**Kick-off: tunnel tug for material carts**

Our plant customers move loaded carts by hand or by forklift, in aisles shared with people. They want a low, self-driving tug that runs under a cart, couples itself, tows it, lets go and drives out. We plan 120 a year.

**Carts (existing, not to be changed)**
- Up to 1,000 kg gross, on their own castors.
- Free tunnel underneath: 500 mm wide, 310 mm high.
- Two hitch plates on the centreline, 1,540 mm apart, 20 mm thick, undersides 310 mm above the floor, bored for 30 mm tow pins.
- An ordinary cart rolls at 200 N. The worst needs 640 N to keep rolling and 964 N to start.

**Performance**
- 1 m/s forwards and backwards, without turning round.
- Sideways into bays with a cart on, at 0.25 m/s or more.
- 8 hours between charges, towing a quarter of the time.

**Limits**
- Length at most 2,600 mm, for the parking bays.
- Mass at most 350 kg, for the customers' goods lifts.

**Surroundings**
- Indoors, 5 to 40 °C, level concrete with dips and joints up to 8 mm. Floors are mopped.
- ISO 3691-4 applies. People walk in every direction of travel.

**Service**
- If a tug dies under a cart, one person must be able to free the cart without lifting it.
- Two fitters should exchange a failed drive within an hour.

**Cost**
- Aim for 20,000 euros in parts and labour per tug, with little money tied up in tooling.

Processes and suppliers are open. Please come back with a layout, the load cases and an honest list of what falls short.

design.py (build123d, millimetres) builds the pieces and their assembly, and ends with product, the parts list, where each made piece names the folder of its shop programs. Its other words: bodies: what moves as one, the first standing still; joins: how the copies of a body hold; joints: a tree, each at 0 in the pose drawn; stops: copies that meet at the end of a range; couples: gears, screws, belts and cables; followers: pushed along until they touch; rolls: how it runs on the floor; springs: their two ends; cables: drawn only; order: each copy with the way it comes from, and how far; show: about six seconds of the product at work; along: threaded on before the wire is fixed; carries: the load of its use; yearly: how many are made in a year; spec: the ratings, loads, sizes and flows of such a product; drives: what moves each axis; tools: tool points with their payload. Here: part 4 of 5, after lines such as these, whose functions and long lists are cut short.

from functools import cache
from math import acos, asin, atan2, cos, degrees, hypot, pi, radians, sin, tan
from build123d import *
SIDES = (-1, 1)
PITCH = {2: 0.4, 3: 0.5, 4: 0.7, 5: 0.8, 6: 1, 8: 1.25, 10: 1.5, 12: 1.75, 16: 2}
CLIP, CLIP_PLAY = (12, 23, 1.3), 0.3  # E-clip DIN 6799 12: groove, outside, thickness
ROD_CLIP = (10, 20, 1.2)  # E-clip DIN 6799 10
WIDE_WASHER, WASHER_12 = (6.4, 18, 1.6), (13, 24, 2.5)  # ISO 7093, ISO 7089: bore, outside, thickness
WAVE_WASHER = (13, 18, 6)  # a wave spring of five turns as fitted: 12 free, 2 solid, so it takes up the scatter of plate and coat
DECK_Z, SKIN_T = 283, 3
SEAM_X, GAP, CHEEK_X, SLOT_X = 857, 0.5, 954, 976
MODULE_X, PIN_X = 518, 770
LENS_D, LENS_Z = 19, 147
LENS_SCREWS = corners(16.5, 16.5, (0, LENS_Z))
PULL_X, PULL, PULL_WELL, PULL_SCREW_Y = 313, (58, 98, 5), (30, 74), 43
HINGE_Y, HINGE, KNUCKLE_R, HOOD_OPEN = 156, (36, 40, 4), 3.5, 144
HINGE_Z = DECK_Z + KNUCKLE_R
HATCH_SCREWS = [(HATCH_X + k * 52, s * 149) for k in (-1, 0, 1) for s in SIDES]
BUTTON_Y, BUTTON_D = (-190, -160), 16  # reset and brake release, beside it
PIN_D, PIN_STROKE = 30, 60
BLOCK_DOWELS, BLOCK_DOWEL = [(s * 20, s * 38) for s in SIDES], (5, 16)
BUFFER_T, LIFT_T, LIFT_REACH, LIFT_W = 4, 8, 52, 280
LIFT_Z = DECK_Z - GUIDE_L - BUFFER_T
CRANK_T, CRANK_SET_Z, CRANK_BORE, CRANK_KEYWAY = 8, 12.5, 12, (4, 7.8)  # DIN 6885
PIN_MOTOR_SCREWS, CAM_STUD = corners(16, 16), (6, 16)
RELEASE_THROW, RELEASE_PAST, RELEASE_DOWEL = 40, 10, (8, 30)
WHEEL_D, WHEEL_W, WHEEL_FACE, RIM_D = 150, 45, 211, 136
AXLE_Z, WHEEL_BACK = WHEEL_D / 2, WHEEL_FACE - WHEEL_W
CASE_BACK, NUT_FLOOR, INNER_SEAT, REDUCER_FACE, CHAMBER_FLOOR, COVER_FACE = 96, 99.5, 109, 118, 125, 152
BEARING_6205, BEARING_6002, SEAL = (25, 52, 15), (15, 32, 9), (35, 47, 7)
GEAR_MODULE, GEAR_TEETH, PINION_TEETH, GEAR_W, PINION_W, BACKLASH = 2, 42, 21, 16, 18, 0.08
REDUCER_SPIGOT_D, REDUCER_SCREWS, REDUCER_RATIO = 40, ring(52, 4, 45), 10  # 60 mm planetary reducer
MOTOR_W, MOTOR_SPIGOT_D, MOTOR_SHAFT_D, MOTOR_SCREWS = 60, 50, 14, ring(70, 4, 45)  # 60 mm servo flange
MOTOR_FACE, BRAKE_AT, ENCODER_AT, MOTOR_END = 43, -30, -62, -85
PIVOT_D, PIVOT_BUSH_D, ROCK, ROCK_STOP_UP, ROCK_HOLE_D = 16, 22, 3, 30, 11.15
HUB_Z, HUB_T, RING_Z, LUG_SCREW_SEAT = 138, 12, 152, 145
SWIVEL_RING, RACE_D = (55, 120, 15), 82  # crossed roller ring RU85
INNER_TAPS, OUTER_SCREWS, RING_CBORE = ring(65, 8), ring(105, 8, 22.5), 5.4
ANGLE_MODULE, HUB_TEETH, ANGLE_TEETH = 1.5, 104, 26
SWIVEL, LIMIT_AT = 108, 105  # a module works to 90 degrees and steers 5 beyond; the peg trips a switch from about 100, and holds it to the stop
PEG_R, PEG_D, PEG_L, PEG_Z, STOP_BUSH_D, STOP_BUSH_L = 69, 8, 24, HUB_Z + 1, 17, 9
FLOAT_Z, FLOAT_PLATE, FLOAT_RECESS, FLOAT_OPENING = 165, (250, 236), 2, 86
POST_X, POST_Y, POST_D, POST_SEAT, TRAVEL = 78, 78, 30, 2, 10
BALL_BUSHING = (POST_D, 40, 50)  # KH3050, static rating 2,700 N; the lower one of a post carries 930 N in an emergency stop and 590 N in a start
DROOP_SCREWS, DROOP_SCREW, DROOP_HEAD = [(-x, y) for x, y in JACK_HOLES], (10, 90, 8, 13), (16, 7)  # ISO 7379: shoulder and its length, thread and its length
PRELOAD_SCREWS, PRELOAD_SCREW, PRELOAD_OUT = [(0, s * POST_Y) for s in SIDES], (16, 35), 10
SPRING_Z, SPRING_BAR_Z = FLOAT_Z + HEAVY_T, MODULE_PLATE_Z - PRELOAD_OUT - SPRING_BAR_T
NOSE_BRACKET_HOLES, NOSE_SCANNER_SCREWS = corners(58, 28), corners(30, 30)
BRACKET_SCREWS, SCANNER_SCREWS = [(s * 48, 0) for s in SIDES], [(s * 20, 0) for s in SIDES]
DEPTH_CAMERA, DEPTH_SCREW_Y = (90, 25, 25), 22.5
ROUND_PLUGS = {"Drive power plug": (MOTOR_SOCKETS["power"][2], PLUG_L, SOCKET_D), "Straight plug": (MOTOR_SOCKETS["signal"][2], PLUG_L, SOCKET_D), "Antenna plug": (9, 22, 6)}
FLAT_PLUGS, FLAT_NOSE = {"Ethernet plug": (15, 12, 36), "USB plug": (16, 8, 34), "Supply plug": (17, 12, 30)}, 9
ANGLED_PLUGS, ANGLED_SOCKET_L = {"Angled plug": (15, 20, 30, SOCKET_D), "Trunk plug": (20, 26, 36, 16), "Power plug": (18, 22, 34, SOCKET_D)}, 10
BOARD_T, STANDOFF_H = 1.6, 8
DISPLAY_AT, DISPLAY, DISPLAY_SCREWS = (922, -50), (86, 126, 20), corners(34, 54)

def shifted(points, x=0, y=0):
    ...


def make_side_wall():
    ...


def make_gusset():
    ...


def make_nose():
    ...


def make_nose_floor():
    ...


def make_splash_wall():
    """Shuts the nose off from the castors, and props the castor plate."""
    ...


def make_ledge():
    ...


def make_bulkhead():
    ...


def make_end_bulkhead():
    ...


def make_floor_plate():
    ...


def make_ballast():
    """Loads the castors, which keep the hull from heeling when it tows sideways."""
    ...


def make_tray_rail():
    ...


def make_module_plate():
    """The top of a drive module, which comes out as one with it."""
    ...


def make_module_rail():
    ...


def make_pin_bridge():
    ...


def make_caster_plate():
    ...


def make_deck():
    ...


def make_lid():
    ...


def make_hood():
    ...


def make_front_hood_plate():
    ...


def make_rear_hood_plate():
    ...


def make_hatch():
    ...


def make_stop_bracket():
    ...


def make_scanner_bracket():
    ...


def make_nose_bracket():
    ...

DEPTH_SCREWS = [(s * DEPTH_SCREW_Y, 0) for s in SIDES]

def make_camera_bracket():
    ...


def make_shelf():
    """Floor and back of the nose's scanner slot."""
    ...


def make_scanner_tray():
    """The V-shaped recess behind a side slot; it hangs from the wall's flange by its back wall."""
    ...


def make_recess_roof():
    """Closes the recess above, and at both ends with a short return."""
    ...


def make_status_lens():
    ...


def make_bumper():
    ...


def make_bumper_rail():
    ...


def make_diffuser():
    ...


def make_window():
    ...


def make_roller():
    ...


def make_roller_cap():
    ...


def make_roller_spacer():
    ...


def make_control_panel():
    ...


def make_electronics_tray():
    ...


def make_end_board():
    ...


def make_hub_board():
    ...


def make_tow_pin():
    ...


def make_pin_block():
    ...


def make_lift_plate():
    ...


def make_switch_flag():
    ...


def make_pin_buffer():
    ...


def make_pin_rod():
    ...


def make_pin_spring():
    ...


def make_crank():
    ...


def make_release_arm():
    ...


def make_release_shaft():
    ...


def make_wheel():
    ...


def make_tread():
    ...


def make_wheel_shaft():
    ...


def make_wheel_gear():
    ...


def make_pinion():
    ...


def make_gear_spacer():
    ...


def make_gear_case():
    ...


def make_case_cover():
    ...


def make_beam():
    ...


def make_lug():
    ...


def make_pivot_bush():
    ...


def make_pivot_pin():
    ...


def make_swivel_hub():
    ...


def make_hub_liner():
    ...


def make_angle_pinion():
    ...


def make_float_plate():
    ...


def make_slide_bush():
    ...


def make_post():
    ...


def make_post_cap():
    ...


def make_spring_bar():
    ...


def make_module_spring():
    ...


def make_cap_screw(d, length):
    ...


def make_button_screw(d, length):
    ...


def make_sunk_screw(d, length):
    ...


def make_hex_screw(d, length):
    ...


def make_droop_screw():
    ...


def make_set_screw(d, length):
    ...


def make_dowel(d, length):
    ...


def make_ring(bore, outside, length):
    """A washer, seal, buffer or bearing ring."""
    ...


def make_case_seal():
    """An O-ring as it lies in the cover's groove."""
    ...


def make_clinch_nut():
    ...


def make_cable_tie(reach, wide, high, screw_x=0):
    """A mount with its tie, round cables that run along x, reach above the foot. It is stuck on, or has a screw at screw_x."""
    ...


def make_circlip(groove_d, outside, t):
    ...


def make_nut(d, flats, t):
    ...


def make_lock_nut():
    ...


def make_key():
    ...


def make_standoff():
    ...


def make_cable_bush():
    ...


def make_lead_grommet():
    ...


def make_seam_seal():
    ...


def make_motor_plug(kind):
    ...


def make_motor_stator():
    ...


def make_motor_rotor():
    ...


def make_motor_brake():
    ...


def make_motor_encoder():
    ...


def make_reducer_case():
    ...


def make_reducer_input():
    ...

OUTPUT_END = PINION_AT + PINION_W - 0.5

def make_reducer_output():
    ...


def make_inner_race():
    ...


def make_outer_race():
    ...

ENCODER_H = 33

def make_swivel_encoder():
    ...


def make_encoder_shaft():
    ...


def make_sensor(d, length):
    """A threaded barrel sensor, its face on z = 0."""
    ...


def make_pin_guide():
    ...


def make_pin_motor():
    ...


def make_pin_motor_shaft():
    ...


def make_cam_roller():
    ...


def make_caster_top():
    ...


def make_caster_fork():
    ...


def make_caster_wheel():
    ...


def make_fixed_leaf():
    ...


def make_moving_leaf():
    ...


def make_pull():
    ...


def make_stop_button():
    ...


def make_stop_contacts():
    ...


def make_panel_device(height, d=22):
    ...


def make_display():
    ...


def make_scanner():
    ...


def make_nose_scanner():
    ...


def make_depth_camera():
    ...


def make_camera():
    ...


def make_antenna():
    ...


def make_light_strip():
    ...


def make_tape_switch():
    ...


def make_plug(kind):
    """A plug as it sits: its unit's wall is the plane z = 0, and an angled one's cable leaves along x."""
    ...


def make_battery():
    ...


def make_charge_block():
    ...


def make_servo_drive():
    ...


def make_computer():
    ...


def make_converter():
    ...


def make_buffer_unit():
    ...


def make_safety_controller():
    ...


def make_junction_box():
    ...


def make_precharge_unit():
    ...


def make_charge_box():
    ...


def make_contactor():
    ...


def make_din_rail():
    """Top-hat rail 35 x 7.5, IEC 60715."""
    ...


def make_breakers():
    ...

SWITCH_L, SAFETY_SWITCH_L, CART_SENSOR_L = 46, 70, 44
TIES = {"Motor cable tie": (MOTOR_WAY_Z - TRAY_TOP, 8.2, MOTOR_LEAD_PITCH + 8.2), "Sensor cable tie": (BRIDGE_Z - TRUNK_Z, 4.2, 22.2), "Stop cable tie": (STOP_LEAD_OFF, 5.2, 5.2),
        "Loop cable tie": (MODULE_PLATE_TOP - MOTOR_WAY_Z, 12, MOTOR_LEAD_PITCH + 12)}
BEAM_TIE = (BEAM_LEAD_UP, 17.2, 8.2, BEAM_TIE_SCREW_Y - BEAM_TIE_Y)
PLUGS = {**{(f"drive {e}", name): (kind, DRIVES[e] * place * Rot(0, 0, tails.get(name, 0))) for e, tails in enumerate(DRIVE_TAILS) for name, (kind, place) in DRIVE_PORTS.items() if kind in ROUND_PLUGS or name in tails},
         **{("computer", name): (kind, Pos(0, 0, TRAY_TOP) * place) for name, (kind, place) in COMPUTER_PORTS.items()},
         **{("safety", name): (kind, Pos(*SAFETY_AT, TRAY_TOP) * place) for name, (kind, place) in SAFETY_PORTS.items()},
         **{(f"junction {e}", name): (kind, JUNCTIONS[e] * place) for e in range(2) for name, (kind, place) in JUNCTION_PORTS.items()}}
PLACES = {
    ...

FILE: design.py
    **{kind: [place for of, place in PLUGS.values() if of == kind] for kind in (*ROUND_PLUGS, *FLAT_PLUGS, *ANGLED_PLUGS)},
}

# Screws: standard, thread and length. Those of the modules, pin units, rollers and castors, and the bearing nuts, go in with thread locker.
CAP, BUTTON, SUNK, SET, HEX = "ISO4762", "ISO7380", "ISO10642", "ISO4026", "ISO4017"
SCREWS = {
    "Deck screw": (SUNK, 3, 6), "Block screw": (SUNK, 6, 30), "Lid screw": (SUNK, 4, 8), "Pull screw": (BUTTON, 3, 6), "Hatch screw": (SUNK, 3, 8),
    "Hinge screw": (SUNK, 3, 10), "Hood screw": (SUNK, 3, 12), "Shelf screw": (SUNK, 3, 8), "Scanner screw": (BUTTON, 3, 8), "Bracket screw": (BUTTON, 3, 5),
    "Depth camera screw": (BUTTON, 3, 6), "Nose screw": (SUNK, 3, 8), "Camera screw": (SUNK, 2, 8), "Roller screw": (SUNK, 8, 30), "Caster screw": (CAP, 8, 16),
    "Guide screw": (CAP, 6, 12), "Rod screw": (CAP, 6, 25), "Pin motor screw": (BUTTON, 4, 16), "Crank set screw": (SET, 5, 8), "Post cap screw": (CAP, 6, 20),
    "Post screw": (SUNK, 10, 25), "Outer race screw": (CAP, 5, 16), "Inner race screw": (BUTTON, 5, 25), "Stop bush screw": (BUTTON, 8, 20), "Encoder screw": (BUTTON, 3, 10),
    "Angle set screw": (SET, 4, 6), "Lug screw": (CAP, 6, 20), "Case screw": (CAP, 8, 35), "Reducer screw": (BUTTON, 5, 16), "Motor screw": (CAP, 4, 16),
    "Pinion screw": (BUTTON, 5, 12), "Cover screw": (BUTTON, 4, 16), "Wheel screw": (CAP, 6, 16), "Charge block screw": (CAP, 4, 12), "Battery screw": (CAP, 6, 12),
    "Tray screw": (CAP, 5, 12), "Unit screw": (CAP, 4, 8), "Rail screw": (BUTTON, 4, 6), "Hub board screw": (BUTTON, 3, 6), "End board screw": (BUTTON, 3, 6),
    "Panel screw": (BUTTON, 5, 10), "Display screw": (BUTTON, 3, 8), "Module screw": (CAP, 10, 25), "Jack screw": (HEX, 8, 90), "Recess screw": (SUNK, 4, 8),
    "Bumper screw": (BUTTON, 4, 10), "Release screw": (BUTTON, 6, 12), "Release stop": (CAP, 6, 10), "Beam tie screw": (SUNK, 4, 10), "Charge box screw": (CAP, 4, 12),
    "Junction box screw": (CAP, 4, 8), "Preload screw": (SET, *PRELOAD_SCREW), "Flag screw": (SUNK, 3, 10), "Nose scanner screw": (BUTTON, 4, 8), "Nose bracket screw": (BUTTON, 4, 6),
    "Buffer unit screw": (CAP, 4, 12), "Ballast screw": (HEX, 8, 90),
}
DOWELS = {"Swivel peg": (PEG_D, PEG_L), "Block dowel": BLOCK_DOWEL, "Lug dowel": (4, 16), "Rock stop": (8, 50), "Case dowel": (6, 16), "Cover dowel": (4, 16), "Wheel dowel": (4, 16), "Release dowel": RELEASE_DOWEL}

def make_screw(name):
    kind, d, length = SCREWS[name]
    return {CAP: make_cap_screw, BUTTON: make_button_screw, SUNK: make_sunk_screw, SET: make_set_screw, HEX: make_hex_screw}[kind](d, length)


if __name__ == "__main__":
    assembly = Compound(children=[
        *[place * make_side_wall() for place in PLACES["Side wall"]],  # Side wall
        *[place * make_gusset() for place in PLACES["Gusset"]],  # Gusset
        *[place * make_nose() for place in PLACES["Nose"]],  # Nose
        *[place * make_nose_floor() for place in PLACES["Nose floor"]],  # Nose floor
        *[place * make_splash_wall() for place in PLACES["Splash wall"]],  # Splash wall
        *[place * make_ledge() for place in PLACES["Ledge"]],  # Ledge
        *[place * make_bulkhead() for place in PLACES["Bulkhead"]],  # Bulkhead
        *[place * make_end_bulkhead() for place in PLACES["End bulkhead"]],  # End bulkhead
        *[place * make_floor_plate() for place in PLACES["Floor plate"]],  # Floor plate
        *[place * make_tray_rail() for place in PLACES["Tray rail"]],  # Tray rail
        *[place * make_module_rail() for place in PLACES["Module rail"]],  # Module rail
        *[place * make_module_plate() for place in PLACES["Module plate"]],  # Module plate
        *[place * make_screw("Module screw") for place in PLACES["Module screw"]],  # Module screw
        *[place * make_screw("Jack screw") for place in PLACES["Jack screw"]],  # Jack screw
        *[place * make_pin_bridge() for place in PLACES["Pin bridge"]],  # Pin bridge
        *[place * make_caster_plate() for place in PLACES["Caster plate"]],  # Caster plate
        *[place * make_cable_bush() for place in PLACES["Cable bush"]],  # Cable bush
        *[place * make_seam_seal() for place in PLACES["Seam seal"]],  # Seam seal
        *[place * make_deck() for place in PLACES["Deck"]],  # Deck
        *[place * make_screw("Deck screw") for place in PLACES["Deck screw"]],  # Deck screw
        *[place * make_screw("Block screw") for place in PLACES["Block screw"]],  # Block screw
        *[place * make_lid() for place in PLACES["Lid"]],  # Lid
        *[place * make_screw("Lid screw") for place in PLACES["Lid screw"]],  # Lid screw
        *[place * make_pull() for place in PLACES["Pull"]],  # Pull
        *[place * make_screw("Pull screw") for place in PLACES["Pull screw"]],  # Pull screw
        *[place * make_hood() for place in PLACES["Hood"]],  # Hood
        *[place * make_rear_hood_plate() for place in PLACES["Rear hood plate"]],  # Rear hood plate
        *[place * make_front_hood_plate() for place in PLACES["Front hood plate"]],  # Front hood plate
        *[place * make_hatch() for place in PLACES["Hatch"]],  # Hatch
        *[place * make_screw("Hatch screw") for place in PLACES["Hatch screw"]],  # Hatch screw
        *[place * make_fixed_leaf() for place in PLACES["Fixed leaf"]],  # Fixed leaf
        *[place * make_moving_leaf() for place in PLACES["Moving leaf"]],  # Moving leaf
        *[place * make_screw("Hinge screw") for place in PLACES["Hinge screw"]],  # Hinge screw
        *[place * make_screw("Hood screw") for place in PLACES["Hood screw"]],  # Hood screw
        *[place * make_clinch_nut() for place in PLACES["Hinge nut"]],  # Hinge nut
        *[place * make_clinch_nut() for place in PLACES["Hatch nut"]],  # Hatch nut
        *[place * make_stop_bracket() for place in PLACES["Stop bracket"]],  # Stop bracket
        *[place * make_stop_button() for place in PLACES["Stop button"]],  # Stop button
        *[place * make_stop_contacts() for place in PLACES["Stop contacts"]],  # Stop contacts
        *[place * make_shelf() for place in PLACES["Shelf"]],  # Shelf
        *[place * make_screw("Shelf screw") for place in PLACES["Shelf screw"]],  # Shelf screw
        *[place * make_panel_device(9, BUTTON_D) for place in PLACES["Reset button"]],  # Reset button
        *[place * make_panel_device(9, BUTTON_D) for place in PLACES["Brake button"]],  # Brake button
        *[place * make_nut(BUTTON_D, 20, 4) for place in PLACES["Button nut"]],  # Button nut
        *[place * make_scanner_tray() for place in PLACES["Scanner tray"]],  # Scanner tray
        *[place * make_recess_roof() for place in PLACES["Recess roof"]],  # Recess roof
        *[place * make_screw("Recess screw") for place in PLACES["Recess screw"]],  # Recess screw
        *[place * make_status_lens() for place in PLACES["Status lens"]],  # Status lens
        *[place * make_scanner_bracket() for place in PLACES["Scanner bracket"]],  # Scanner bracket
        *[place * make_scanner() for place in PLACES["Scanner"]],  # Scanner
        *[place * make_screw("Scanner screw") for place in PLACES["Scanner screw"]],  # Scanner screw
        *[place * make_screw("Bracket screw") for place in PLACES["Bracket screw"]],  # Bracket screw
        *[place * make_nose_bracket() for place in PLACES["Nose bracket"]],  # Nose bracket
        *[place * make_nose_scanner() for place in PLACES["Nose scanner"]],  # Nose scanner
        *[place * make_screw("Nose scanner screw") for place in PLACES["Nose scanner screw"]],  # Nose scanner screw
        *[place * make_screw("Nose bracket screw") for place in PLACES["Nose bracket screw"]],  # Nose bracket screw
        *[place * make_window() for place in PLACES["Window"]],  # Window
        *[place * make_depth_camera() for place in PLACES["Depth camera"]],  # Depth camera
        *[place * make_camera_bracket() for place in PLACES["Camera bracket"]],  # Camera bracket
        *[place * make_screw("Depth camera screw") for place in PLACES["Depth camera screw"]],  # Depth camera screw
        *[place * make_screw("Nose screw") for place in PLACES["Nose screw"]],  # Nose screw
        *[place * make_clinch_nut() for place in PLACES["Camera bracket nut"]],  # Camera bracket nut
        *[place * make_camera() for place in PLACES["Camera"]],  # Camera
        *[place * make_screw("Camera screw") for place in PLACES["Camera screw"]],  # Camera screw
        *[place * make_antenna() for place in PLACES["Antenna"]],  # Antenna
        *[place * make_nut(12, 18, 6) for place in PLACES["Antenna nut"]],  # Antenna nut
        *[place * make_diffuser() for place in PLACES["Diffuser"]],  # Diffuser
        *[place * make_light_strip() for place in PLACES["Light strip"]],  # Light strip
        *[place * make_tape_switch() for place in PLACES["Tape switch"]],  # Tape switch
        *[place * make_bumper() for place in PLACES["Bumper"]],  # Bumper
        *[place * make_lead_grommet() for place in PLACES["Lead grommet"]],  # Lead grommet
        *[place * make_bumper_rail() for place in PLACES["Bumper rail"]],  # Bumper rail
        *[place * make_screw("Bumper screw") for place in PLACES["Bumper screw"]],  # Bumper screw
        *[place * make_roller() for place in PLACES["Roller"]],  # Roller
        *[place * make_ring(20.8, *BEARING_6002[1:]) for place in PLACES["Roller outer ring"]],  # Roller outer ring
        *[place * make_ring(BEARING_6002[0], 20.4, BEARING_6002[2]) for place in PLACES["Roller inner ring"]],  # Roller inner ring
        *[place * make_roller_spacer() for place in PLACES["Roller spacer"]],  # Roller spacer
        *[place * make_roller_cap() for place in PLACES["Roller cap"]],  # Roller cap
        *[place * make_screw("Roller screw") for place in PLACES["Roller screw"]],  # Roller screw
        *[place * make_caster_top() for place in PLACES["Caster top"]],  # Caster top
        *[place * make_caster_fork() for place in PLACES["Caster fork"]],  # Caster fork
        *[place * make_caster_wheel() for place in PLACES["Caster wheel"]],  # Caster wheel
        *[place * make_screw("Caster screw") for place in PLACES["Caster screw"]],  # Caster screw
        *[place * make_pin_block() for place in PLACES["Pin block"]],  # Pin block
        *[place * make_dowel(*BLOCK_DOWEL) for place in PLACES["Block dowel"]],  # Block dowel
        *[place * make_pin_guide() for place in PLACES["Pin guide"]],  # Pin guide
        *[place * make_screw("Guide screw") for place in PLACES["Guide screw"]],  # Guide screw
        *[place * make_tow_pin() for place in PLACES["Tow pin"]],  # Tow pin
        *[place * make_lift_plate() for place in PLACES["Lift plate"]],  # Lift plate
        *[place * make_switch_flag() for place in PLACES["Switch flag"]],  # Switch flag
        *[place * make_screw("Flag screw") for place in PLACES["Flag screw"]],  # Flag screw
        *[place * make_pin_buffer() for place in PLACES["Pin buffer"]],  # Pin buffer
        *[place * make_circlip(*CLIP) for place in PLACES["Pin circlip"]],  # Pin circlip
        *[place * make_pin_rod() for place in PLACES["Pin rod"]],  # Pin rod
        *[place * make_screw("Rod screw") for place in PLACES["Rod screw"]],  # Rod screw
        *[place * make_circlip(*ROD_CLIP) for place in PLACES["Rod clip"]],  # Rod clip
        *[place * make_ring(*WASHER_12) for place in PLACES["Rod washer"]],  # Rod washer
        *[place * make_pin_spring() for place in PLACES["Pin spring"]],  # Pin spring
        *[place * make_pin_motor() for place in PLACES["Pin motor"]],  # Pin motor
        *[place * make_pin_motor_shaft() for place in PLACES["Pin motor shaft"]],  # Pin motor shaft
        *[place * make_screw("Pin motor screw") for place in PLACES["Pin motor screw"]],  # Pin motor screw
        *[place * make_crank() for place in PLACES["Crank"]],  # Crank
        *[place * make_screw("Crank set screw") for place in PLACES["Crank set screw"]],  # Crank set screw
        *[place * make_cam_roller() for place in PLACES["Cam roller"]],  # Cam roller
        *[place * make_nut(6, 10, 7) for place in PLACES["Cam roller nut"]],  # Cam roller nut
        *[place * make_sensor(12, SWITCH_L) for place in PLACES["Pin switch"]],  # Pin switch
        *[place * make_sensor(12, SAFETY_SWITCH_L) for place in PLACES["Pin safety switch"]],  # Pin safety switch
        *[place * make_nut(12, 18, 6) for place in PLACES["Pin switch nut"]],  # Pin switch nut
        *[place * make_release_shaft() for place in PLACES["Release shaft"]],  # Release shaft
        *[place * make_ring(*WAVE_WASHER) for place in PLACES["Release wave washer"]],  # Release wave washer
        *[place * make_release_arm() for place in PLACES["Release arm"]],  # Release arm
        *[place * make_dowel(*DOWELS["Release dowel"]) for place in PLACES["Release dowel"]],  # Release dowel
        *[place * make_ring(*WIDE_WASHER) for place in PLACES["Release washer"]],  # Release washer
        *[place * make_screw("Release screw") for place in PLACES["Release screw"]],  # Release screw
        *[place * make_screw("Release stop") for place in PLACES["Release stop"]],  # Release stop
        *[place * make_post() for place in PLACES["Post"]],  # Post
        *[place * make_post_cap() for place in PLACES["Post cap"]],  # Post cap
        *[place * make_screw("Post cap screw") for place in PLACES["Post cap screw"]],  # Post cap screw
        *[place * make_screw("Post screw") for place in PLACES["Post screw"]],  # Post screw
        *[place * make_droop_screw() for place in PLACES["Droop screw"]],  # Droop screw
        *[place * make_screw("Preload screw") for place in PLACES["Preload screw"]],  # Preload screw
        *[place * make_nut(PRELOAD_SCREW[0], 24, 8) for place in PLACES["Preload nut"]],  # Preload nut
        *[place * make_spring_bar() for place in PLACES["Spring bar"]],  # Spring bar
        *[place * make_module_spring() for place in PLACES["Module spring"]],  # Module spring
        *[place * make_float_plate() for place in PLACES["Float plate"]],  # Float plate
        *[place * make_slide_bush() for place in PLACES["Slide bush"]],  # Slide bush
        *[place * make_ring(POST_D + 0.03, *BALL_BUSHING[1:]) for place in PLACES["Ball bushing"]],  # Ball bushing
        *[place * make_outer_race() for place in PLACES["Outer race"]],  # Outer race
        *[place * make_inner_race() for place in PLACES["Inner race"]],  # Inner race
        *[place * make_screw("Outer race screw") for place in PLACES["Outer race screw"]],  # Outer race screw
        *[place * make_screw("Inner race screw") for place in PLACES["Inner race screw"]],  # Inner race screw
        *[place * make_ring(8, STOP_BUSH_D, STOP_BUSH_L) for place in PLACES["Stop bush"]],  # Stop bush
        *[place * make_screw("Stop bush screw") for place in PLACES["Stop bush screw"]],  # Stop bush screw
        *[place * make_sensor(12, ENCODER_H) for place in PLACES["Limit switch"]],  # Limit switch
        *[place * make_nut(12, 18, 6) for place in PLACES["Limit switch nut"]],  # Limit switch nut
        *[place * make_swivel_encoder() for place in PLACES["Swivel encoder"]],  # Swivel encoder
        *[place * make_encoder_shaft() for place in PLACES["Encoder shaft"]],  # Encoder shaft
        *[place * make_screw("Encoder screw") for place in PLACES["Encoder screw"]],  # Encoder screw
        *[place * make_angle_pinion() for place in PLACES["Angle pinion"]],  # Angle pinion
        *[place * make_screw("Angle set screw") for place in PLACES["Angle set screw"]],  # Angle set screw
        *[place * make_swivel_hub() for place in PLACES["Swivel hub"]],  # Swivel hub
        *[place * make_hub_liner() for place in PLACES["Hub liner"]],  # Hub liner
        *[place * make_dowel(*DOWELS["Swivel peg"]) for place in PLACES["Swivel peg"]],  # Swivel peg
        *[place * make_lug() for place in PLACES["Lug"]],  # Lug
        *[place * make_dowel(*DOWELS["Lug dowel"]) for place in PLACES["Lug dowel"]],  # Lug dowel
        *[place * make_screw("Lug screw") for place in PLACES["Lug screw"]],  # Lug screw
        *[place * make_pivot_pin() for place in PLACES["Pivot pin"]],  # Pivot pin
        *[place * make_circlip(*CLIP) for place in PLACES["Pivot circlip"]],  # Pivot circlip
        *[place * make_dowel(*DOWELS["Rock stop"]) for place in PLACES["Rock stop"]],  # Rock stop
        *[place * make_beam() for place in PLACES["Beam"]],  # Beam
        *[place * make_pivot_bush() for place in PLACES["Pivot bush"]],  # Pivot bush
        *[place * make_cable_tie(*BEAM_TIE) for place in PLACES["Beam cable tie"]],  # Beam cable tie
        *[place * make_screw("Beam tie screw") for place in PLACES["Beam tie screw"]],  # Beam tie screw
        *[place * make_dowel(*DOWELS["Case dowel"]) for place in PLACES["Case dowel"]],  # Case dowel
        *[place * make_gear_case() for place in PLACES["Gear case"]],  # Gear case
        *[place * make_screw("Case screw") for place in PLACES["Case screw"]],  # Case screw
        *[place * make_reducer_case() for place in PLACES["Reducer case"]],  # Reducer case
        *[place * make_reducer_input() for place in PLACES["Reducer input"]],  # Reducer input
        *[place * make_reducer_output() for place in PLACES["Reducer output"]],  # Reducer output
        *[place * make_screw("Reducer screw") for place in PLACES["Reducer screw"]],  # Reducer screw
        *[place * make_motor_stator() for place in PLACES["Motor stator"]],  # Motor stator
        *[place * make_motor_rotor() for place in PLACES["Motor rotor"]],  # Motor rotor
        *[place * make_motor_brake() for place in PLACES["Motor brake"]],  # Motor brake
        *[place * make_motor_encoder() for place in PLACES["Motor encoder"]],  # Motor encoder
        *[place * make_screw("Motor screw") for place in PLACES["Motor screw"]],  # Motor screw
        *[place * make_motor_plug("power") for place in PLACES["Motor power plug"]],  # Motor power plug
        *[place * make_motor_plug("signal") for place in PLACES["Motor signal plug"]],  # Motor signal plug
        *[place * make_pinion() for place in PLACES["Pinion"]],  # Pinion
        *[place * make_ring(5.3, 20, 1.5) for place in PLACES["Pinion washer"]],  # Pinion washer
        *[place * make_screw("Pinion screw") for place in PLACES["Pinion screw"]],  # Pinion screw
        *[place * make_dowel(*DOWELS["Cover dowel"]) for place in PLACES["Cover dowel"]],  # Cover dowel
        *[place * make_case_seal() for place in PLACES["Case seal"]],  # Case seal
        *[place * make_case_cover() for place in PLACES["Case cover"]],  # Case cover
        *[place * make_screw("Cover screw") for place in PLACES["Cover screw"]],  # Cover screw
        *[place * make_ring(*SEAL) for place in PLACES["Shaft seal"]],  # Shaft seal
        *[place * make_ring(34, *BEARING_6205[1:]) for place in PLACES["Bearing outer ring"]],  # Bearing outer ring
        *[place * make_ring(BEARING_6205[0], 33.6, BEARING_6205[2]) for place in PLACES["Bearing inner ring"]],  # Bearing inner ring
        *[place * make_wheel_shaft() for place in PLACES["Wheel shaft"]],  # Wheel shaft
        *[place * make_gear_spacer() for place in PLACES["Gear spacer"]],  # Gear spacer
        *[place * make_key() for place in PLACES["Gear key"]],  # Gear key
        *[place * make_wheel_gear() for place in PLACES["Wheel gear"]],  # Wheel gear
        *[place * make_lock_nut() for place in PLACES["Lock nut"]],  # Lock nut
        *[place * make_dowel(*DOWELS["Wheel dowel"]) for place in PLACES["Wheel dowel"]],  # Wheel dowel
        *[place * make_wheel() for place in PLACES["Wheel"]],  # Wheel
        *[place * make_tread() for place in PLACES["Tread"]],  # Tread
        *[place * make_screw("Wheel screw") for place in PLACES["Wheel screw"]],  # Wheel screw
        *[place * make_sensor(30, CART_SENSOR_L) for place in PLACES["Cart sensor"]],  # Cart sensor
        *[place * make_nut(30, 36, 5) for place in PLACES["Cart sensor nut"]],  # Cart sensor nut
        *[place * make_charge_block() for place in PLACES["Charge block"]],  # Charge block
        *[place * make_screw("Charge block screw") for place in PLACES["Charge block screw"]],  # Charge block screw
        *[place * make_charge_box() for place in PLACES["Charge box"]],  # Charge box
        *[place * make_screw("Charge box screw") for place in PLACES["Charge box screw"]],  # Charge box screw
        *[place * make_buffer_unit() for place in PLACES["Buffer unit"]],  # Buffer unit
        *[place * make_screw("Buffer unit screw") for place in PLACES["Buffer unit screw"]],  # Buffer unit screw
        *[place * make_ballast() for place in PLACES["Ballast"]],  # Ballast
        *[place * make_screw("Ballast screw") for place in PLACES["Ballast screw"]],  # Ballast screw
        *[place * make_junction_box() for place in PLACES["Junction box"]],  # Junction box
        *[place * make_screw("Junction box screw") for place in PLACES["Junction box screw"]],  # Junction box screw
        *[place * make_battery() for place in PLACES["Battery"]],  # Battery
        *[place * make_screw("Battery screw") for place in PLACES["Battery screw"]],  # Battery screw
        *[place * make_electronics_tray() for place in PLACES["Electronics tray"]],  # Electronics tray
        *[place * make_screw("Tray screw") for place in PLACES["Tray screw"]],  # Tray screw
        *[place * make_servo_drive() for place in PLACES["Servo drive"]],  # Servo drive
        *[place * make_computer() for place in PLACES["Computer"]],  # Computer
        *[place * make_converter() for place in PLACES["Converter"]],  # Converter
        *[place * make_safety_controller() for place in PLACES["Safety controller"]],  # Safety controller
        *[place * make_contactor() for place in PLACES["Contactor"]],  # Contactor
        *[place * make_precharge_unit() for place in PLACES["Precharge unit"]],  # Precharge unit
        *[place * make_screw("Unit screw") for place in PLACES["Unit screw"]],  # Unit screw
        *[place * make_din_rail() for place in PLACES["DIN rail"]],  # DIN rail
        *[place * make_screw("Rail screw") for place in PLACES["Rail screw"]],  # Rail screw
        *[place * make_breakers() for place in PLACES["Breakers"]],  # Breakers
        *[place * make_standoff() for place in PLACES["Hub standoff"]],  # Hub standoff
        *[place * make_hub_board() for place in PLACES["Hub board"]],  # Hub board
        *[place * make_screw("Hub board screw") for place in PLACES["Hub board screw"]],  # Hub board screw
        *[place * make_standoff() for place in PLACES["End standoff"]],  # End standoff
        *[place * make_end_board() for place in PLACES["End board"]],  # End board
        *[place * make_screw("End board screw") for place in PLACES["End board screw"]],  # End board screw
        *[place * make_control_panel() for place in PLACES["Control panel"]],  # Control panel
        *[place * make_screw("Panel screw") for place in PLACES["Panel screw"]],  # Panel screw
        *[place * make_display() for place in PLACES["Display"]],  # Display
        *[place * make_screw("Display screw") for place in PLACES["Display screw"]],  # Display screw
        *[place * make_panel_device(22) for place in PLACES["Main switch"]],  # Main switch
        *[place * make_panel_device(14) for place in PLACES["Sounder"]],  # Sounder
        *[place * make_panel_device(18) for place in PLACES["Charge socket"]],  # Charge socket
        *[place * make_nut(22, 27, 5) for place in PLACES["Panel nut"]],  # Panel nut
        *[place * make_cable_tie(*TIES["Motor cable tie"]) for place in PLACES["Motor cable tie"]],  # Motor cable tie
        *[place * make_cable_tie(*TIES["Loop cable tie"]) for place in PLACES["Loop cable tie"]],  # Loop cable tie
        *[place * make_cable_tie(*TIES["Sensor cable tie"]) for place in PLACES["Sensor cable tie"]],  # Sensor cable tie
        *[place * make_cable_tie(*TIES["Stop cable tie"]) for place in PLACES["Stop cable tie"]],  # Stop cable tie
        *[place * make_plug("Drive power plug") for place in PLACES["Drive power plug"]],  # Drive power plug
        *[place * make_plug("Straight plug") for place in PLACES["Straight plug"]],  # Straight plug
        *[place * make_plug("Antenna plug") for place in PLACES["Antenna plug"]],  # Antenna plug
        *[place * make_plug("Ethernet plug") for place in PLACES["Ethernet plug"]],  # Ethernet plug
        *[place * make_plug("USB plug") for place in PLACES["USB plug"]],  # USB plug
        *[place * make_plug("Supply plug") for place in PLACES["Supply plug"]],  # Supply plug
        *[place * make_plug("Angled plug") for place in PLACES["Angled plug"]],  # Angled plug
        *[place * make_plug("Trunk plug") for place in PLACES["Trunk plug"]],  # Trunk plug
        *[place * make_plug("Power plug") for place in PLACES["Power plug"]],  # Power plug
    ])


# ---------------------------------------------------------------- the product

END_NAMES, END_SIGN = ("rear", "front"), (1, -1)
DRIVE_NAMES = ("rear right", "rear left", "front left", "front right")
DRIVE_SIGN = (1, -1, -1, 1)
GREY, BLACK, ZINC, DARK, BARE = "#707272 paint", "#1e1f1f paint", "zinc steel", "blackened steel", "steel"
S235, DC01, ALU, ALU_SHEET, TURNING = "mild steel S235", "steel DC01", "aluminium 6061-T6", "aluminium 5052-H32", "free-cutting steel 11SMnPb30"
GEAR_STEEL, ALLOY_STEEL, BRONZE, POM = "case-hardening steel 16MnCr5", "alloy steel 42CrMo4", "phosphor bronze", "acetal (POM)"

MADE = {
    **{name: (S235, GREY) for name in ("Side wall", "Gusset", "Nose", "Nose floor", "Splash wall", "Ledge", "Bulkhead", "End bulkhead", "Floor plate", "Tray rail", "Module rail", "Pin bridge", "Caster plate")},
    "Deck": (S235, BLACK), "Lid": (S235, BLACK), "Shelf": (S235, BLACK), "Scanner tray": (S235, "#3c3e3e paint"), "Recess roof": (S235, "#3c3e3e paint"),
    "Hood": (ALU_SHEET, GREY), "Stop bracket": (ALU_SHEET, GREY), "Rear hood plate": (ALU_SHEET, BLACK), "Front hood plate": (ALU_SHEET, BLACK), "Hatch": (ALU_SHEET, BLACK),
    "Scanner bracket": (DC01, ZINC), "Camera bracket": (DC01, ZINC), "Control panel": (DC01, BLACK), "Electronics tray": (ALU_SHEET, "aluminium"),
    "Window": ("acrylic", "#5c605f plastic"), "Status lens": ("acrylic", "#202222 plastic"), "Diffuser": ("acrylic", "#9aa69a plastic"), "Bumper": ("rubber EPDM", "black rubber"), "Bumper rail": (S235, ZINC),
    "Roller": (POM, "#232424 plastic"), "Roller cap": (TURNING, DARK), "Roller spacer": (TURNING, DARK),
    "Pin block": (ALU, "aluminium"), "Tow pin": (GEAR_STEEL, "chrome"), "Lift plate": ("steel C45", DARK), "Pin buffer": ("rubber NBR", "black rubber"),
    "Pin rod": (TURNING, ZINC), "Pin spring": ("spring steel", DARK), "Crank": (TURNING, DARK), "Release shaft": (TURNING, DARK), "Release arm": ("steel C45", DARK),
    "Module plate": (S235, ZINC), "Post": ("hardened shaft steel", BARE), "Post cap": (TURNING, DARK), "Module spring": ("spring steel", DARK), "Float plate": (S235, ZINC), "Slide bush": (TURNING, DARK),
    "Angle pinion": ("brass C360", "brass"), "Hub liner": (POM, "white plastic"), "Swivel hub": ("steel C45", DARK), "Lug": (S235, ZINC), "Pivot pin": (ALLOY_STEEL, DARK), "Beam": (S235, ZINC), "Pivot bush": (BRONZE, "bronze"),
    "Gear case": ("ductile iron", BLACK), "Case cover": ("ductile iron", BLACK), "Pinion": (GEAR_STEEL, BARE), "Wheel gear": (GEAR_STEEL, BARE),
    "Wheel shaft": (ALLOY_STEEL, BARE), "Gear spacer": (TURNING, BARE), "Wheel": ("cast iron", "#8f9490 paint"), "Tread": ("TPU", "#8f9490 plastic"),
    "End board": ("FR4", "green plastic"), "Hub board": ("FR4", "green plastic"),
    "Spring bar": (S235, ZINC), "Switch flag": (S235, ZINC), "Nose bracket": (DC01, ZINC), "Ballast": (S235, ZINC),
}


def thread(male, d, start, end, pitch=None):
    return {"male": male, "d": d, "pitch": pitch or PITCH[d], "from": list(start), "to": list(end)}


def tapped(d, points, z0, z1):
    return [thread(False, d, (x, y, z0), (x, y, z1)) for x, y in points]


def axial(male, d, z0, z1, pitch=None):
    return [thread(male, d, (0, 0, z0), (0, 0, z1), pitch)]


def unit(name, grams, finish, threads=(), **more):
    return {"bought": name, "grams": grams, "finish": finish, **({"threads": list(threads)} if threads else {}), **more}


SERVO = "servo motor 48 V 400 W 3000 rpm 1.27 N m, 60 mm frame, with 24 V spring brake 2 N m and SIL 2 sin/cos encoder"
REDUCER = "planetary reducer 10:1, 60 mm frame"
PIN_MOTOR = "worm gear motor 24 V 3.5 A, 20 rpm 10 N m, 18 N m at 6 A, self-locking, with two cam switches on its output"
SLEWING = "crossed roller slewing bearing RU85, 55 x 120 x 15, sealed"
ENCODER = "absolute multi-turn encoder 36 mm, CANopen Safety, SIL 2, 24 V"
CASTER = "swivel castor 63 x 30, polyurethane, 120 kg"
TORQUE_HINGE = "torque hinge 40 x 36, 4 N m, stainless"
PLASTIC = "black plastic"
BOUGHT = {
    **{name: {"bought": f"{kind} M{d}x{length}", "finish": DARK} for name, (kind, d, length) in SCREWS.items()},
    **{name: {"bought": f"ISO2338 {d}x{length}"} for name, (d, length) in DOWELS.items()},
    **{name: unit(f"hardened dowel pin ISO 8734 {d} x {length}", round(0.4 * length), BARE, material="bearing steel 100Cr6") for name in ("Swivel peg", "Rock stop", "Release dowel") for d, length in [DOWELS[name]]},
    **{name: {"bought": "CLINCH M3"} for name in ("Hinge nut", "Hatch nut", "Camera bracket nut")},
    **{name: unit("adhesive cable tie mount 19 x 19 with its tie", 2, PLASTIC, material="PA6") for name in TIES},
    **{name: {"bought": f"{SUNK} M{SCREWS[name][1]}x{SCREWS[name][2]}", "finish": ZINC} for name in ("Block screw", "Roller screw")},
    **{name: {"bought": "ISO4035 M12x1"} for name in ("Antenna nut", "Pin switch nut", "Limit switch nut")},
    **{name: {"bought": "BEARING 6205"} for name in ("Bearing outer ring", "Bearing inner ring")},
    **{name: {"bought": "BEARING 6002"} for name in ("Roller outer ring", "Roller inner ring")},
    **{name: unit("hexagon standoff M3 x 8, male-female", 2, "brass", axial(True, 3, 0, -6) + axial(False, 3, STANDOFF_H, 2), material="brass") for name in ("Hub standoff", "End standoff")},
    "Beam cable tie": unit("screw-on cable tie mount 25 x 19 with its tie", 3, PLASTIC, material="PA6"),
    "Ball bushing": unit("linear ball bushing KH3050-PP, 30 x 40 x 50, sealed and greased", 95, BARE, material="bearing steel 100Cr6"),
    "Rod clip": {"bought": "DIN6799 10"}, "Rod washer": {"bought": "ISO7089 M12"}, "Preload nut": {"bought": f"ISO4035 M{PRELOAD_SCREW[0]}"},
    "Release wave washer": unit("wave spring washer 13 x 18, five turns crest to crest, 12 free, 2 solid, 50 N at 6", 2, DARK, material="spring steel"),
    "Droop screw": unit("shoulder screw ISO 7379 10 x 90, M8", 68, DARK, axial(True, DROOP_SCREW[2], -DROOP_SCREW[1], -DROOP_SCREW[1] - DROOP_SCREW[3]), material="steel"),
    "Drive power plug": unit("keyed motor plug M15, 630 V 14 A, with brake pins", 35, "nickel"), "Straight plug": unit("keyed straight plug M12", 20, "nickel"),
    "Angled plug": unit("keyed angled plug M12", 20, PLASTIC), "Trunk plug": unit("keyed angled plug M16, 24 pins", 40, "nickel"),
    "Power plug": unit("coded single-pole angled plug 70 A, latching, for 10 mm2", 30, "orange plastic"), "Supply plug": unit("latching plug 4 poles, 24 V 5 A", 6, PLASTIC),
    "Ethernet plug": unit("RJ45 plug with boot", 5, "green plastic"), "USB plug": unit("USB-A plug", 6, PLASTIC), "Antenna plug": unit("RP-SMA plug", 4, "brass"),
    "Release washer": unit("wide washer ISO 7093, 6.4 x 18 x 1.6", 3, ZINC, material="steel"),
    "Seam seal": unit("self-adhesive closed-cell EPDM foam strip 10 x 10", 4, "black rubber", material="foam"),
    "Pinion washer": unit("washer 5.3 x 20 x 1.5", 3, ZINC, material="steel"),
    **{name: {"bought": "DIN6799 12"} for name in ("Pin circlip", "Pivot circlip")},
    "Gear key": unit("parallel key DIN 6885 A 8 x 7 x 22", 9, BARE, material="steel"),
    "Lock nut": unit("bearing nut KM5, M25 x 1.5", 25, DARK, axial(False, 25, 0, 7, 1.5), material="steel"),
    "Case seal": unit("O-ring 120 x 1.5 NBR", 1, "black rubber", material="rubber NBR"),
    "Shaft seal": unit("radial shaft seal 35 x 47 x 7 NBR", 12, "black rubber", material="rubber NBR"),
    "Stop bush": unit("rubber buffer ring 17 x 8 x 9, steel sleeved", 5, "black rubber", material="rubber NBR"),
    "Cable bush": unit("snap-in cable bushing 38 / 34.5 for 10 mm plate, nylon", 5, PLASTIC, material="PA6"),
    "Lead grommet": unit("push-in sleeve grommet 5 / 3 x 10.5", 1, "black rubber", material="rubber NBR"),
    "Motor stator": unit(SERVO, 1000, BLACK), "Motor rotor": unit(SERVO, 350, BARE), "Motor brake": unit(SERVO, 450, DARK), "Motor encoder": unit(SERVO, 120, PLASTIC),
    "Motor power plug": unit("keyed motor plug M15, 630 V 14 A, with brake pins, IP67", 35, "nickel"), "Motor signal plug": unit("keyed encoder plug M12, 8 pins, IP67", 20, "nickel"),
    "Reducer case": unit(REDUCER, 700, "aluminium", tapped(4, MOTOR_SCREWS, MOTOR_FACE, MOTOR_FACE + 11) + tapped(5, REDUCER_SCREWS, REDUCER_FACE, REDUCER_FACE - 11)),
    "Reducer input": unit(REDUCER, 110, BARE), "Reducer output": unit(REDUCER, 280, BARE, axial(False, 5, OUTPUT_END, OUTPUT_END - 13)),
    "Outer race": unit(SLEWING, 620, BARE, material="steel"), "Inner race": unit(SLEWING, 380, BARE, tapped(5, INNER_TAPS, 0, SWIVEL_RING[2]), material="steel"),
    "Swivel encoder": unit(ENCODER, 110, "aluminium"), "Encoder shaft": unit(ENCODER, 15, BARE),
    "Limit switch": unit("inductive limit switch M12 x 1, range 4, PNP, 24 V", 20, "nickel", axial(True, 12, 0, ENCODER_H - 5, 1)),
    "Pin switch": unit("inductive proximity switch M12 x 1, range 4, PNP, 24 V", 25, "nickel", axial(True, 12, 0, SWITCH_L - 5, 1)),
    "Pin safety switch": unit("inductive safety switch M12 x 1, range 4, PL d, 2 OSSD, 24 V", 35, "nickel", axial(True, 12, 0, SAFETY_SWITCH_L - 5, 1)),
    "Cart sensor": unit("ultrasonic sensor M30 x 1.5, PNP, 24 V", 70, "#080808 plastic", axial(True, 30, 0, CART_SENSOR_L - 5, 1.5)),
    "Cart sensor nut": unit("sensor lock nut M30 x 1.5, 36 across flats", 16, "nickel", axial(False, 30, 0, 5, 1.5), material="brass"),
    "Pin guide": unit("flanged plain linear bearing 30 x 45 x 64, steel housing, self-lubricating bronze liner, wipers", 620, DARK, material="steel"),
    "Pin motor": unit(PIN_MOTOR, 1150, ZINC, tapped(4, PIN_MOTOR_SCREWS, 0, 10)), "Pin motor shaft": unit(PIN_MOTOR, 150, BARE),
    "Cam roller": unit("needle cam follower KR16, M6 stud", 18, BARE, axial(True, 6, CRANK_T, CAM_STUD[1]), material="steel"),
    "Cam roller nut": {"bought": "ISO7040 M6"},
    "Caster top": unit(CASTER, 280, ZINC), "Caster fork": unit(CASTER, 260, ZINC), "Caster wheel": unit(CASTER, 170, "#8f9490 plastic"),
    "Fixed leaf": unit(TORQUE_HINGE, 22, "#4a4c4c paint", material="stainless steel 304"), "Moving leaf": unit(TORQUE_HINGE, 20, "#4a4c4c paint", material="stainless steel 304"),
    "Pull": unit("flush pull 98 x 58 with lifting paddle, zinc alloy", 170, "#2a2b2b paint", tapped(3, [(0, s * PULL_SCREW_Y) for s in SIDES], 0, 4), material="zinc"),
    "Stop button": unit("emergency stop button 22 mm, latching, twist to release", 35, "#d8340c plastic", axial(True, 22, 0, -18, 1)),

    "Stop contacts": unit("emergency stop contact block 2 NC, 24 V 3 A, with ring nut", 45, PLASTIC, axial(False, 22, 0, -18, 1)),
    "Scanner": unit("compact laser scanner 60 x 56 x 86, 270 degrees, PL b, 24 V 4 W, 2 OSSD, 4 field-select inputs, Ethernet", 380, "#8a908b paint", tapped(3, SCANNER_SCREWS, 0, 7)),
    "Nose scanner": unit("safety laser scanner 80 x 80 x 95, 270 degrees, 5 m, PL d, 24 V 6 W, 2 OSSD, 4 field-select inputs, Ethernet", 800, "#232424 plastic", tapped(4, NOSE_SCANNER_SCREWS, 0, 8)),
    "Depth camera": unit("stereo depth camera 90 x 25 x 25, USB 5 V 3 W", 75, "aluminium", tapped(3, DEPTH_SCREWS, -DEPTH_CAMERA[2], 6 - DEPTH_CAMERA[2])),
    "Camera": unit("navigation camera 40 x 40, USB 5 V 1 W", 60, PLASTIC, tapped(2, shifted(LENS_SCREWS, 0, -LENS_Z), 0, -6)),
    "Antenna": unit("Wi-Fi antenna 2.4 / 5 GHz with elbow, bulkhead mount", 45, "#3a3b3b plastic", axial(True, 12, 0, -13, 1)),
    "Light strip": unit("LED strip 24 V 2 W, adhesive", 5, "white plastic"),
    "Tape switch": unit("safety tape switch 10 x 2, 8.2 kilohm, 24 V, adhesive", 25, "yellow plastic"),
    "Battery": unit("LiFePO4 battery 51.2 V 50 Ah, 100 A, with BMS, thermistors, fuse, main and charge relays", 26000, "#26405c paint"),
    "Charge block": unit("charging contact block, 2 poles, 60 V 30 A", 260, PLASTIC),
    "Servo drive": unit("dual servo drive 48 V, 2 x 15 A, 30 A peak, CANopen, ramp-stop input, STO, brake outputs, braking resistor, encoder pass-through", 950, "#2c2e30 paint"),
    "Computer": unit("fanless navigation and motion computer 24 V 25 W with inertial sensor, Ethernet switch and Wi-Fi radio", 950, "aluminium"),
    "Converter": unit("DC-DC converter 48 V to 24 V 25 A", 520, "aluminium"),
    "Buffer unit": unit("supercapacitor buffer 24 V 8 A, 600 J, with charge limiter and fuse", 700, "aluminium"),
    "Safety controller": unit("safety controller 24 V 8 W, PL d, with motion monitor for 4 sin/cos encoders and CANopen Safety", 450, "yellow plastic"),
    "Junction box": unit("passive safety junction box, IP67, 7 M12 ports and a moulded-in 24-core trunk, 24 V", 260, "yellow plastic"),
    "Precharge unit": unit("precharge relay 60 V, coil 24 V 1 W, with 22 ohm 50 W resistor", 140, "aluminium"),
    "Charge box": unit("charging switch box 60 V, two inlets, each with a 32 A fuse and a two-pole relay", 520, "light grey plastic"),
    "Contactor": unit("DC contactor 60 V 100 A with mirror contact, coil 24 V 3 W", 190, PLASTIC),
    "DIN rail": unit("DIN rail 35 x 7.5 x 76", 25, ZINC, material="steel"),
    "Breakers": unit("DC circuit breakers 60 V, 63 A and 16 A, 2 poles, with comb busbar and DIN rail clip", 480, "light grey plastic"),
    "Display": unit("touch display 4.3 inch, USB 5 V 3 W", 220, PLASTIC, tapped(3, DISPLAY_SCREWS, 0, 7)),
    **{name: unit(kind, 40, finish, axial(True, 22, 0, -14, 1)) for name, kind, finish in (
        ("Main switch", "key switch 22 mm, 24 V 3 A", "chrome"),
        ("Sounder", "panel loudspeaker 22 mm, 24 V 1 W", PLASTIC), ("Charge socket", "charging socket 22 mm, 60 V 30 A, keyed", "grey plastic"))},
    "Panel nut": unit("panel nut M22 x 1", 3, PLASTIC, axial(False, 22, 0, 5, 1)),
    **{name: unit(kind, 18, finish, axial(True, BUTTON_D, 0, -14, 1)) for name, kind, finish in (
        ("Reset button", "push button 16 mm, 24 V 3 A, IP65", "blue plastic"), ("Brake button", "hold-to-run push button 16 mm, 2 NO, 24 V 3 A, IP65", PLASTIC))},
    "Button nut": unit("panel nut M16 x 1", 2, PLASTIC, axial(False, BUTTON_D, 0, 4, 1)),
}


def share(names, k, of):
    """The copies of these pieces that belong to unit k of so many alike."""
    return [f"{name}-{k * n + i + 1}" for name in names for n in [len(PLACES[name]) // of] for i in range(n)]


def every(*names):
    return share(names, 0, 1)


def at_end(e, *names):
    return share(names, e, 2)


def at_quarter(q, *names):
    return share(names, q, 4)


def twice(copies):
    return [copy for copy in copies for _ in range(2)]


def world(e, x, y, z):
    return [END_SIGN[e] * x, END_SIGN[e] * y, z]


def place_of(copy):
    name, _, k = copy.rpartition("-")
    return [round(v, 3) for v in PLACES[name][int(k) - 1].position]


bodies, joints, stops, couples, followers, springs, drives, joins = {"frame": []}, [], [], [], [], [], [], []


def joint(name, kind, parent, copies, at, axis, **more):
    bodies[name] = copies
    joints.append({"name": name, "type": kind, "on": parent, "moves": name, "at": list(at), "axis": list(axis), **more})


def join(how, firsts, seconds):
    """Each of the first copies to its own second one, or all to one."""
    joins.extend([a, b, how] for a, b in zip(firsts, seconds if len(seconds) > 1 else seconds * len(firsts)))


UPWARD, ATHWART = (0, 0, 1), (0, 1, 0)
for e, end in enumerate(END_NAMES):
    one = lambda name: at_end(e, name)[0]
    centre, along = world(e, MODULE_X, 0, AXLE_Z), world(e, 1, 0, 0)
    joint(f"{end} suspension", "slide", "frame", at_end(e, "Float plate", "Slide bush", "Ball bushing", "Outer race", "Outer race screw", "Stop bush", "Stop bush screw", "Limit switch", "Limit switch nut", "Swivel encoder", "Encoder screw"),
          world(e, MODULE_X, 0, FLOAT_Z), UPWARD, range=[-TRAVEL, TRAVEL])
    joint(f"{end} swivel", "hinge", f"{end} suspension", at_end(e, "Swivel hub", "Hub liner", "Inner race", "Inner race screw", "Swivel peg", "Lug", "Lug dowel", "Lug screw", "Pivot pin", "Pivot circlip", "Rock stop"),
          world(e, MODULE_X, 0, RING_Z), UPWARD, range=[-SWIVEL, SWIVEL])
    joint(f"{end} rock", "hinge", f"{end} swivel", at_end(e, "Beam", "Pivot bush", "Case dowel", "Gear case", "Case screw", "Reducer case", "Reducer screw", "Motor stator", "Motor brake", "Motor encoder", "Motor screw",
                                                          "Cover dowel", "Case seal", "Case cover", "Cover screw", "Shaft seal", "Bearing outer ring",
                                                          "Motor power plug", "Motor signal plug", "Beam cable tie", "Beam tie screw"), centre, along, range=[-ROCK, ROCK])
    joint(f"{end} angle pinion", "hinge", f"{end} suspension", at_end(e, "Angle pinion", "Encoder shaft", "Angle set screw"), place_of(one("Encoder shaft")), UPWARD)
    couples.append({"follows": f"{end} angle pinion", "drive": f"{end} swivel", "ratio": -HUB_TEETH / ANGLE_TEETH, "between": [one("Angle pinion"), one("Swivel hub")]})
    stops += [{"joint": f"{end} suspension", "at": s * TRAVEL, "between": [one(name) for name in pair]} for s, pair in zip(SIDES, (("Float plate", "Droop screw"), ("Slide bush", "Post cap")))]
    stops += [{"joint": f"{end} swivel", "at": -s * SWIVEL, "between": [one("Swivel peg"), bush]} for s, bush in zip(SIDES, at_end(e, "Stop bush"))]
    stops += [{"joint": f"{end} rock", "at": s * ROCK, "between": [one("Beam"), one("Rock stop")]} for s in SIDES]
    for spring in at_end(e, "Module spring"):
        x, y, z = place_of(spring)
        springs.append({"copy": spring, "from": ["frame", [x, y, SPRING_BAR_Z]], "to": [f"{end} suspension", [x, y, z]]})

    joint(f"{end} crank", "hinge", "frame", at_end(e, "Crank", "Pin motor shaft", "Crank set screw", "Cam roller", "Cam roller nut"), place_of(one("Crank")), along)
    joint(f"{end} pin", "slide", "frame", at_end(e, "Tow pin", "Lift plate", "Switch flag", "Flag screw", "Pin buffer", "Pin circlip"), world(e, PIN_X, 0, DECK_Z), UPWARD, range=[-PIN_STROKE, 0])
    swing = 180 + 2 * RELEASE_PAST
    joint(f"{end} release", "hinge", "frame", at_end(e, "Release shaft", "Release arm", "Release dowel", "Release washer", "Release screw"), place_of(one("Release shaft")), world(e, -1, 0, 0),
          range=[0, swing], holds_by=[one("Release wave washer"), one("Release shaft")])
    stops += [{"joint": f"{end} release", "at": at, "between": [one("Release arm"), stop]} for at, stop in zip((swing, 0), at_end(e, "Release stop"))]
    stops.append({"joint": f"{end} pin", "at": 0, "between": [one("Pin buffer"), one("Pin guide")]})
    followers.append({"joint": f"{end} pin", "between": [one("Lift plate"), one("Cam roller"), one("Release dowel")], "toward": 1})
    drives.append({"joint": f"{end} crank", "by": [one("Pin motor"), one("Pin motor shaft")], "rated": 10, "peak": 18, "speed": 120, "brake": True})
    for spring in at_end(e, "Pin spring"):
        x, y, z = place_of(spring)
        springs.append({"copy": spring, "from": ["frame", [x, y, z]], "to": [f"{end} pin", [x, y, LIFT_Z - LIFT_T]]})

    skin = every("Front hood plate", "Hatch", "Hatch screw", "Hatch nut") if e else every("Rear hood plate")
    joint(f"{end} hood", "hinge", "frame", skin + [one("Stop cable tie")] + at_end(e, "Hood", "Moving leaf", "Hood screw", "Hinge nut", "Stop bracket", "Stop button", "Stop contacts"),
          world(e, SEAM_X, 0, HINGE_Z), world(e, 0, -1, 0), range=[0, HOOD_OPEN], holds_by=[one("Fixed leaf"), one("Moving leaf")])
    stops.append({"joint": f"{end} hood", "at": 0, "between": [one("Hood"), one("Side wall")]})
    stops.append({"joint": f"{end} hood", "at": HOOD_OPEN, "between": [skin[e], one("Tow pin")]})  # folded right back, it leans on the raised pin

    # MIG fillet and stitch welds; the stop bracket is spot welded
    for wall in every("Side wall"):
        join("weld", at_end(e, "Bulkhead", "End bulkhead", "Module rail", "Pin bridge", "Caster plate", "Splash wall", "Nose"), [wall])
    join("weld", at_end(e, "Gusset"), [f"Side wall-{1 + e}"] * 2 + [f"Side wall-{2 - e}"] * 2)
    join("weld", at_end(e, "Nose floor", "Caster plate"), [one("Splash wall")])
    join("weld", [one("Recess roof")], [one("Scanner tray")])
    join("weld", at_end(e, "Nose floor", "Ledge"), [one("Nose")])
    join("weld", ["Floor plate-1", one("Tray rail")], [one("Bulkhead")])
    join("weld", at_end(e, "Pin bridge", "Caster plate"), [one("End bulkhead")])
    join("weld", [one("Stop bracket")], [one("Hood")])
    join("glue", skin[:1], [one("Hood")])
    join("glue", at_end(e, "Window", "Diffuser"), [one("Nose")])
    join("glue", at_end(e, "Tape switch", "Status lens", "Seam seal"), at_end(e, "Bumper rail", "Side wall", "End bulkhead"))
    join("glue", at_end(e, "Loop cable tie"), [one("Module rail")])
    join("glue", [one("Pin buffer")], [one("Lift plate")])
    join("glue", at_end(e, "Stop cable tie", "Sensor cable tie"), at_end(e, "Hood", "End bulkhead", "Pin bridge"))
    join("press", at_end(e, "Hinge nut") + skin[-len(HATCH_SCREWS):] * e, [one("Hood")])
    join("press", at_end(e, "Camera bracket nut"), [one("Camera bracket")])
    join("press", [one("Lead grommet")], [one("Nose")])
    join("snap", at_end(e, "Cable bush"), [one("Bulkhead")] * 4 + [one("End bulkhead")] * 2)
    join("press", at_end(e, "Slide bush"), [one("Float plate")])
    join("press", at_end(e, "Block dowel"), [one("Pin bridge")])
    join("press", at_end(e, "Ball bushing"), twice(at_end(e, "Slide bush")))
    join("press", at_end(e, "Pivot bush", "Case dowel"), [one("Beam")])
    join("press", at_end(e, "Lug dowel"), twice(at_end(e, "Lug")))
    join("press", [one("Release dowel")], [one("Release arm")])
    join("press", at_end(e, "Lug"), [one("Rock stop")])
    join("press", at_end(e, "Swivel peg", "Hub liner"), [one("Swivel hub")])
join("weld", every("Side wall"), ["Floor plate-1"])
join("glue", every("Light strip"), every("Diffuser"))
join("glue", every("Motor cable tie"), ["Electronics tray-1"])
join("clamp", ["Breakers-1"], ["DIN rail-1"])  # by their own sprung rail clip

for q, name in enumerate(DRIVE_NAMES):
    one = lambda piece: at_quarter(q, piece)[0]
    axle = f"{END_NAMES[q // 2]} rock"
    outward = lambda copy, station: [place_of(copy)[0], DRIVE_SIGN[q] * station, AXLE_Z]
    joint(f"{name} wheel", "hinge", axle, at_quarter(q, "Wheel shaft", "Wheel", "Tread", "Wheel screw", "Wheel dowel", "Wheel gear", "Gear key", "Gear spacer", "Bearing inner ring", "Lock nut"),
          outward(one("Wheel"), WHEEL_FACE - WHEEL_W / 2), ATHWART)
    joint(f"{name} pinion", "hinge", axle, at_quarter(q, "Reducer output", "Pinion", "Pinion washer", "Pinion screw"), outward(one("Pinion"), REDUCER_FACE), ATHWART)
    joint(f"{name} rotor", "hinge", axle, at_quarter(q, "Motor rotor", "Reducer input"), outward(one("Pinion"), MOTOR_FACE), ATHWART)
    couples.append({"follows": f"{name} pinion", "drive": f"{name} wheel", "ratio": -GEAR_TEETH / PINION_TEETH, "between": [one("Pinion"), one("Wheel gear")]})
    couples.append({"follows": f"{name} rotor", "drive": f"{name} pinion", "ratio": REDUCER_RATIO, "between": [one("Reducer input"), one("Reducer output")], "unit": True})
    drives.append({"joint": f"{name} wheel", "by": [one("Motor stator"), one("Motor rotor")], "rated": 22.8, "peak": 60, "speed": 900, "brake": True})  # 1.27 N m x 20 x 0.9
    joint(f"roller {q + 1}", "hinge", "frame", at_quarter(q, "Roller", "Roller outer ring"), place_of(one("Roller")), UPWARD)
    joint(f"caster {q + 1} swivel", "hinge", "frame", [one("Caster fork")], place_of(one("Caster fork")), UPWARD)
    joint(f"caster {q + 1} wheel", "hinge", f"caster {q + 1} swivel", [one("Caster wheel")], place_of(one("Caster wheel")), ATHWART)
    join("overmould", [one("Tread")], [one("Wheel")])
    join("press", at_quarter(q, "Bearing inner ring", "Wheel dowel"), [one("Wheel shaft")])
    join("press", [one("Bearing outer ring"), one("Shaft seal")], [one("Case cover")])
    join("press", at_quarter(q, "Cover dowel"), [one("Gear case")])
    join("press", [one("Roller outer ring")], [one("Roller")])


def put(copies, way=None, travel=60):
    return {"put": copies, **({"from": list(way), "travel": travel} if way else {})}


def via(copies, *moves):
    return {"put": copies, "path": [list(move) for move in moves]}


def aside(name, steps):
    return {"group": name, "steps": steps}


ABOVE, BELOW = (0, 0, 1), (0, 0, -1)


def frame_steps():
    across_hull = [put(every(name), ATHWART, 500) for name in ("Floor plate", "Bulkhead", "Tray rail", "Module rail", "Caster plate", "Splash wall", "End bulkhead", "Pin bridge")]
    steps = [put(["Side wall-1"]), *across_hull, put(["Side wall-2"], ATHWART, 150), put(every("Gusset"), BELOW, 200)]
    for e in range(2):
        steps += [put(at_end(e, "Nose"), world(e, 1, 0, 0), 200), put(at_end(e, "Nose floor"), BELOW), put(at_end(e, "Ledge"), ABOVE, 120)]
    return steps


def lift_steps(e):
    of, out, inward = lambda *names: at_end(e, *names), world(e, 1, 0, 0), world(e, -1, 0, 0)
    steps, clips = [put(of("Lift plate")), put(of("Pin buffer"), ABOVE, 10), put(of("Switch flag"), out, 10), put(of("Flag screw"), out, 20)], of("Rod clip")
    for k, (rod, washer, spring) in enumerate(zip(of("Pin rod"), of("Rod washer"), of("Pin spring"))):
        steps += [aside(f"rod {e}{k}", [put([rod]), put([clips[k]], inward, 20), put([washer], ABOVE, 110), put([spring], ABOVE, 110)]), put([f"@rod {e}{k}"], BELOW, 20), put([clips[2 + k]], inward, 20)]
    return steps


def pin_steps(e):
    of, out, inward = lambda *names: at_end(e, *names), world(e, 1, 0, 0), world(e, -1, 0, 0)
    from_the_bay = (world(e, -140, 0, 0), (0, 0, -280))
    return [via(of("Cable bush")[:4], world(e, 25, 0, 0), (0, 0, -280)), via(of("Cable bush")[4:], world(e, 60, 0, 0), (0, 0, 120)), put(of("Loop cable tie"), BELOW, 280),
            via(of("Sensor cable tie"), (0, 0, -10), world(e, 0, 60, 0), *from_the_bay), put(of("Stop cable tie")[1:], out), put(of("End standoff"), ABOVE, 200), put(of("End board"), ABOVE, 200), put(of("End board screw"), ABOVE, 200),
            put(of("Pin motor", "Pin motor shaft"), out), via(of("Pin motor screw", "Release stop"), *from_the_bay),
            aside(f"crank {e}", [put(of("Crank")), put(of("Cam roller"), inward, 20), put(of("Cam roller nut"), out, 20)]), via([f"@crank {e}"], *from_the_bay), put(of("Crank set screw"), BELOW, 200),
            put(of("Pin switch", "Pin safety switch"), out), put(of("Pin switch nut"), out, 50),
            aside(f"release shaft {e}", [put(of("Release shaft")), put(of("Release wave washer"), inward, 30)]), via([f"@release shaft {e}"], world(e, 40, 0, 0), (0, 0, 120)),
            aside(f"release arm {e}", [put(of("Release arm")), put(of("Release dowel"), inward, 20)]),
            *[via(copies, *from_the_bay) for copies in ([f"@release arm {e}"], of("Release washer"), of("Release screw"))], put(of("Seam seal"), out, 20),
            aside(f"lift {e}", lift_steps(e)), via([f"@lift {e}"], *from_the_bay), put(of("Rod screw"), BELOW, 30), put(of("Block dowel"), ABOVE, 30), put(of("Pin block"), ABOVE), put(of("Pin guide"), ABOVE, 80), put(of("Guide screw"), ABOVE, 30),
            put(of("Tow pin"), ABOVE, 100), via(of("Pin circlip"), world(e, -80, 0, 0), (0, 0, -250))]
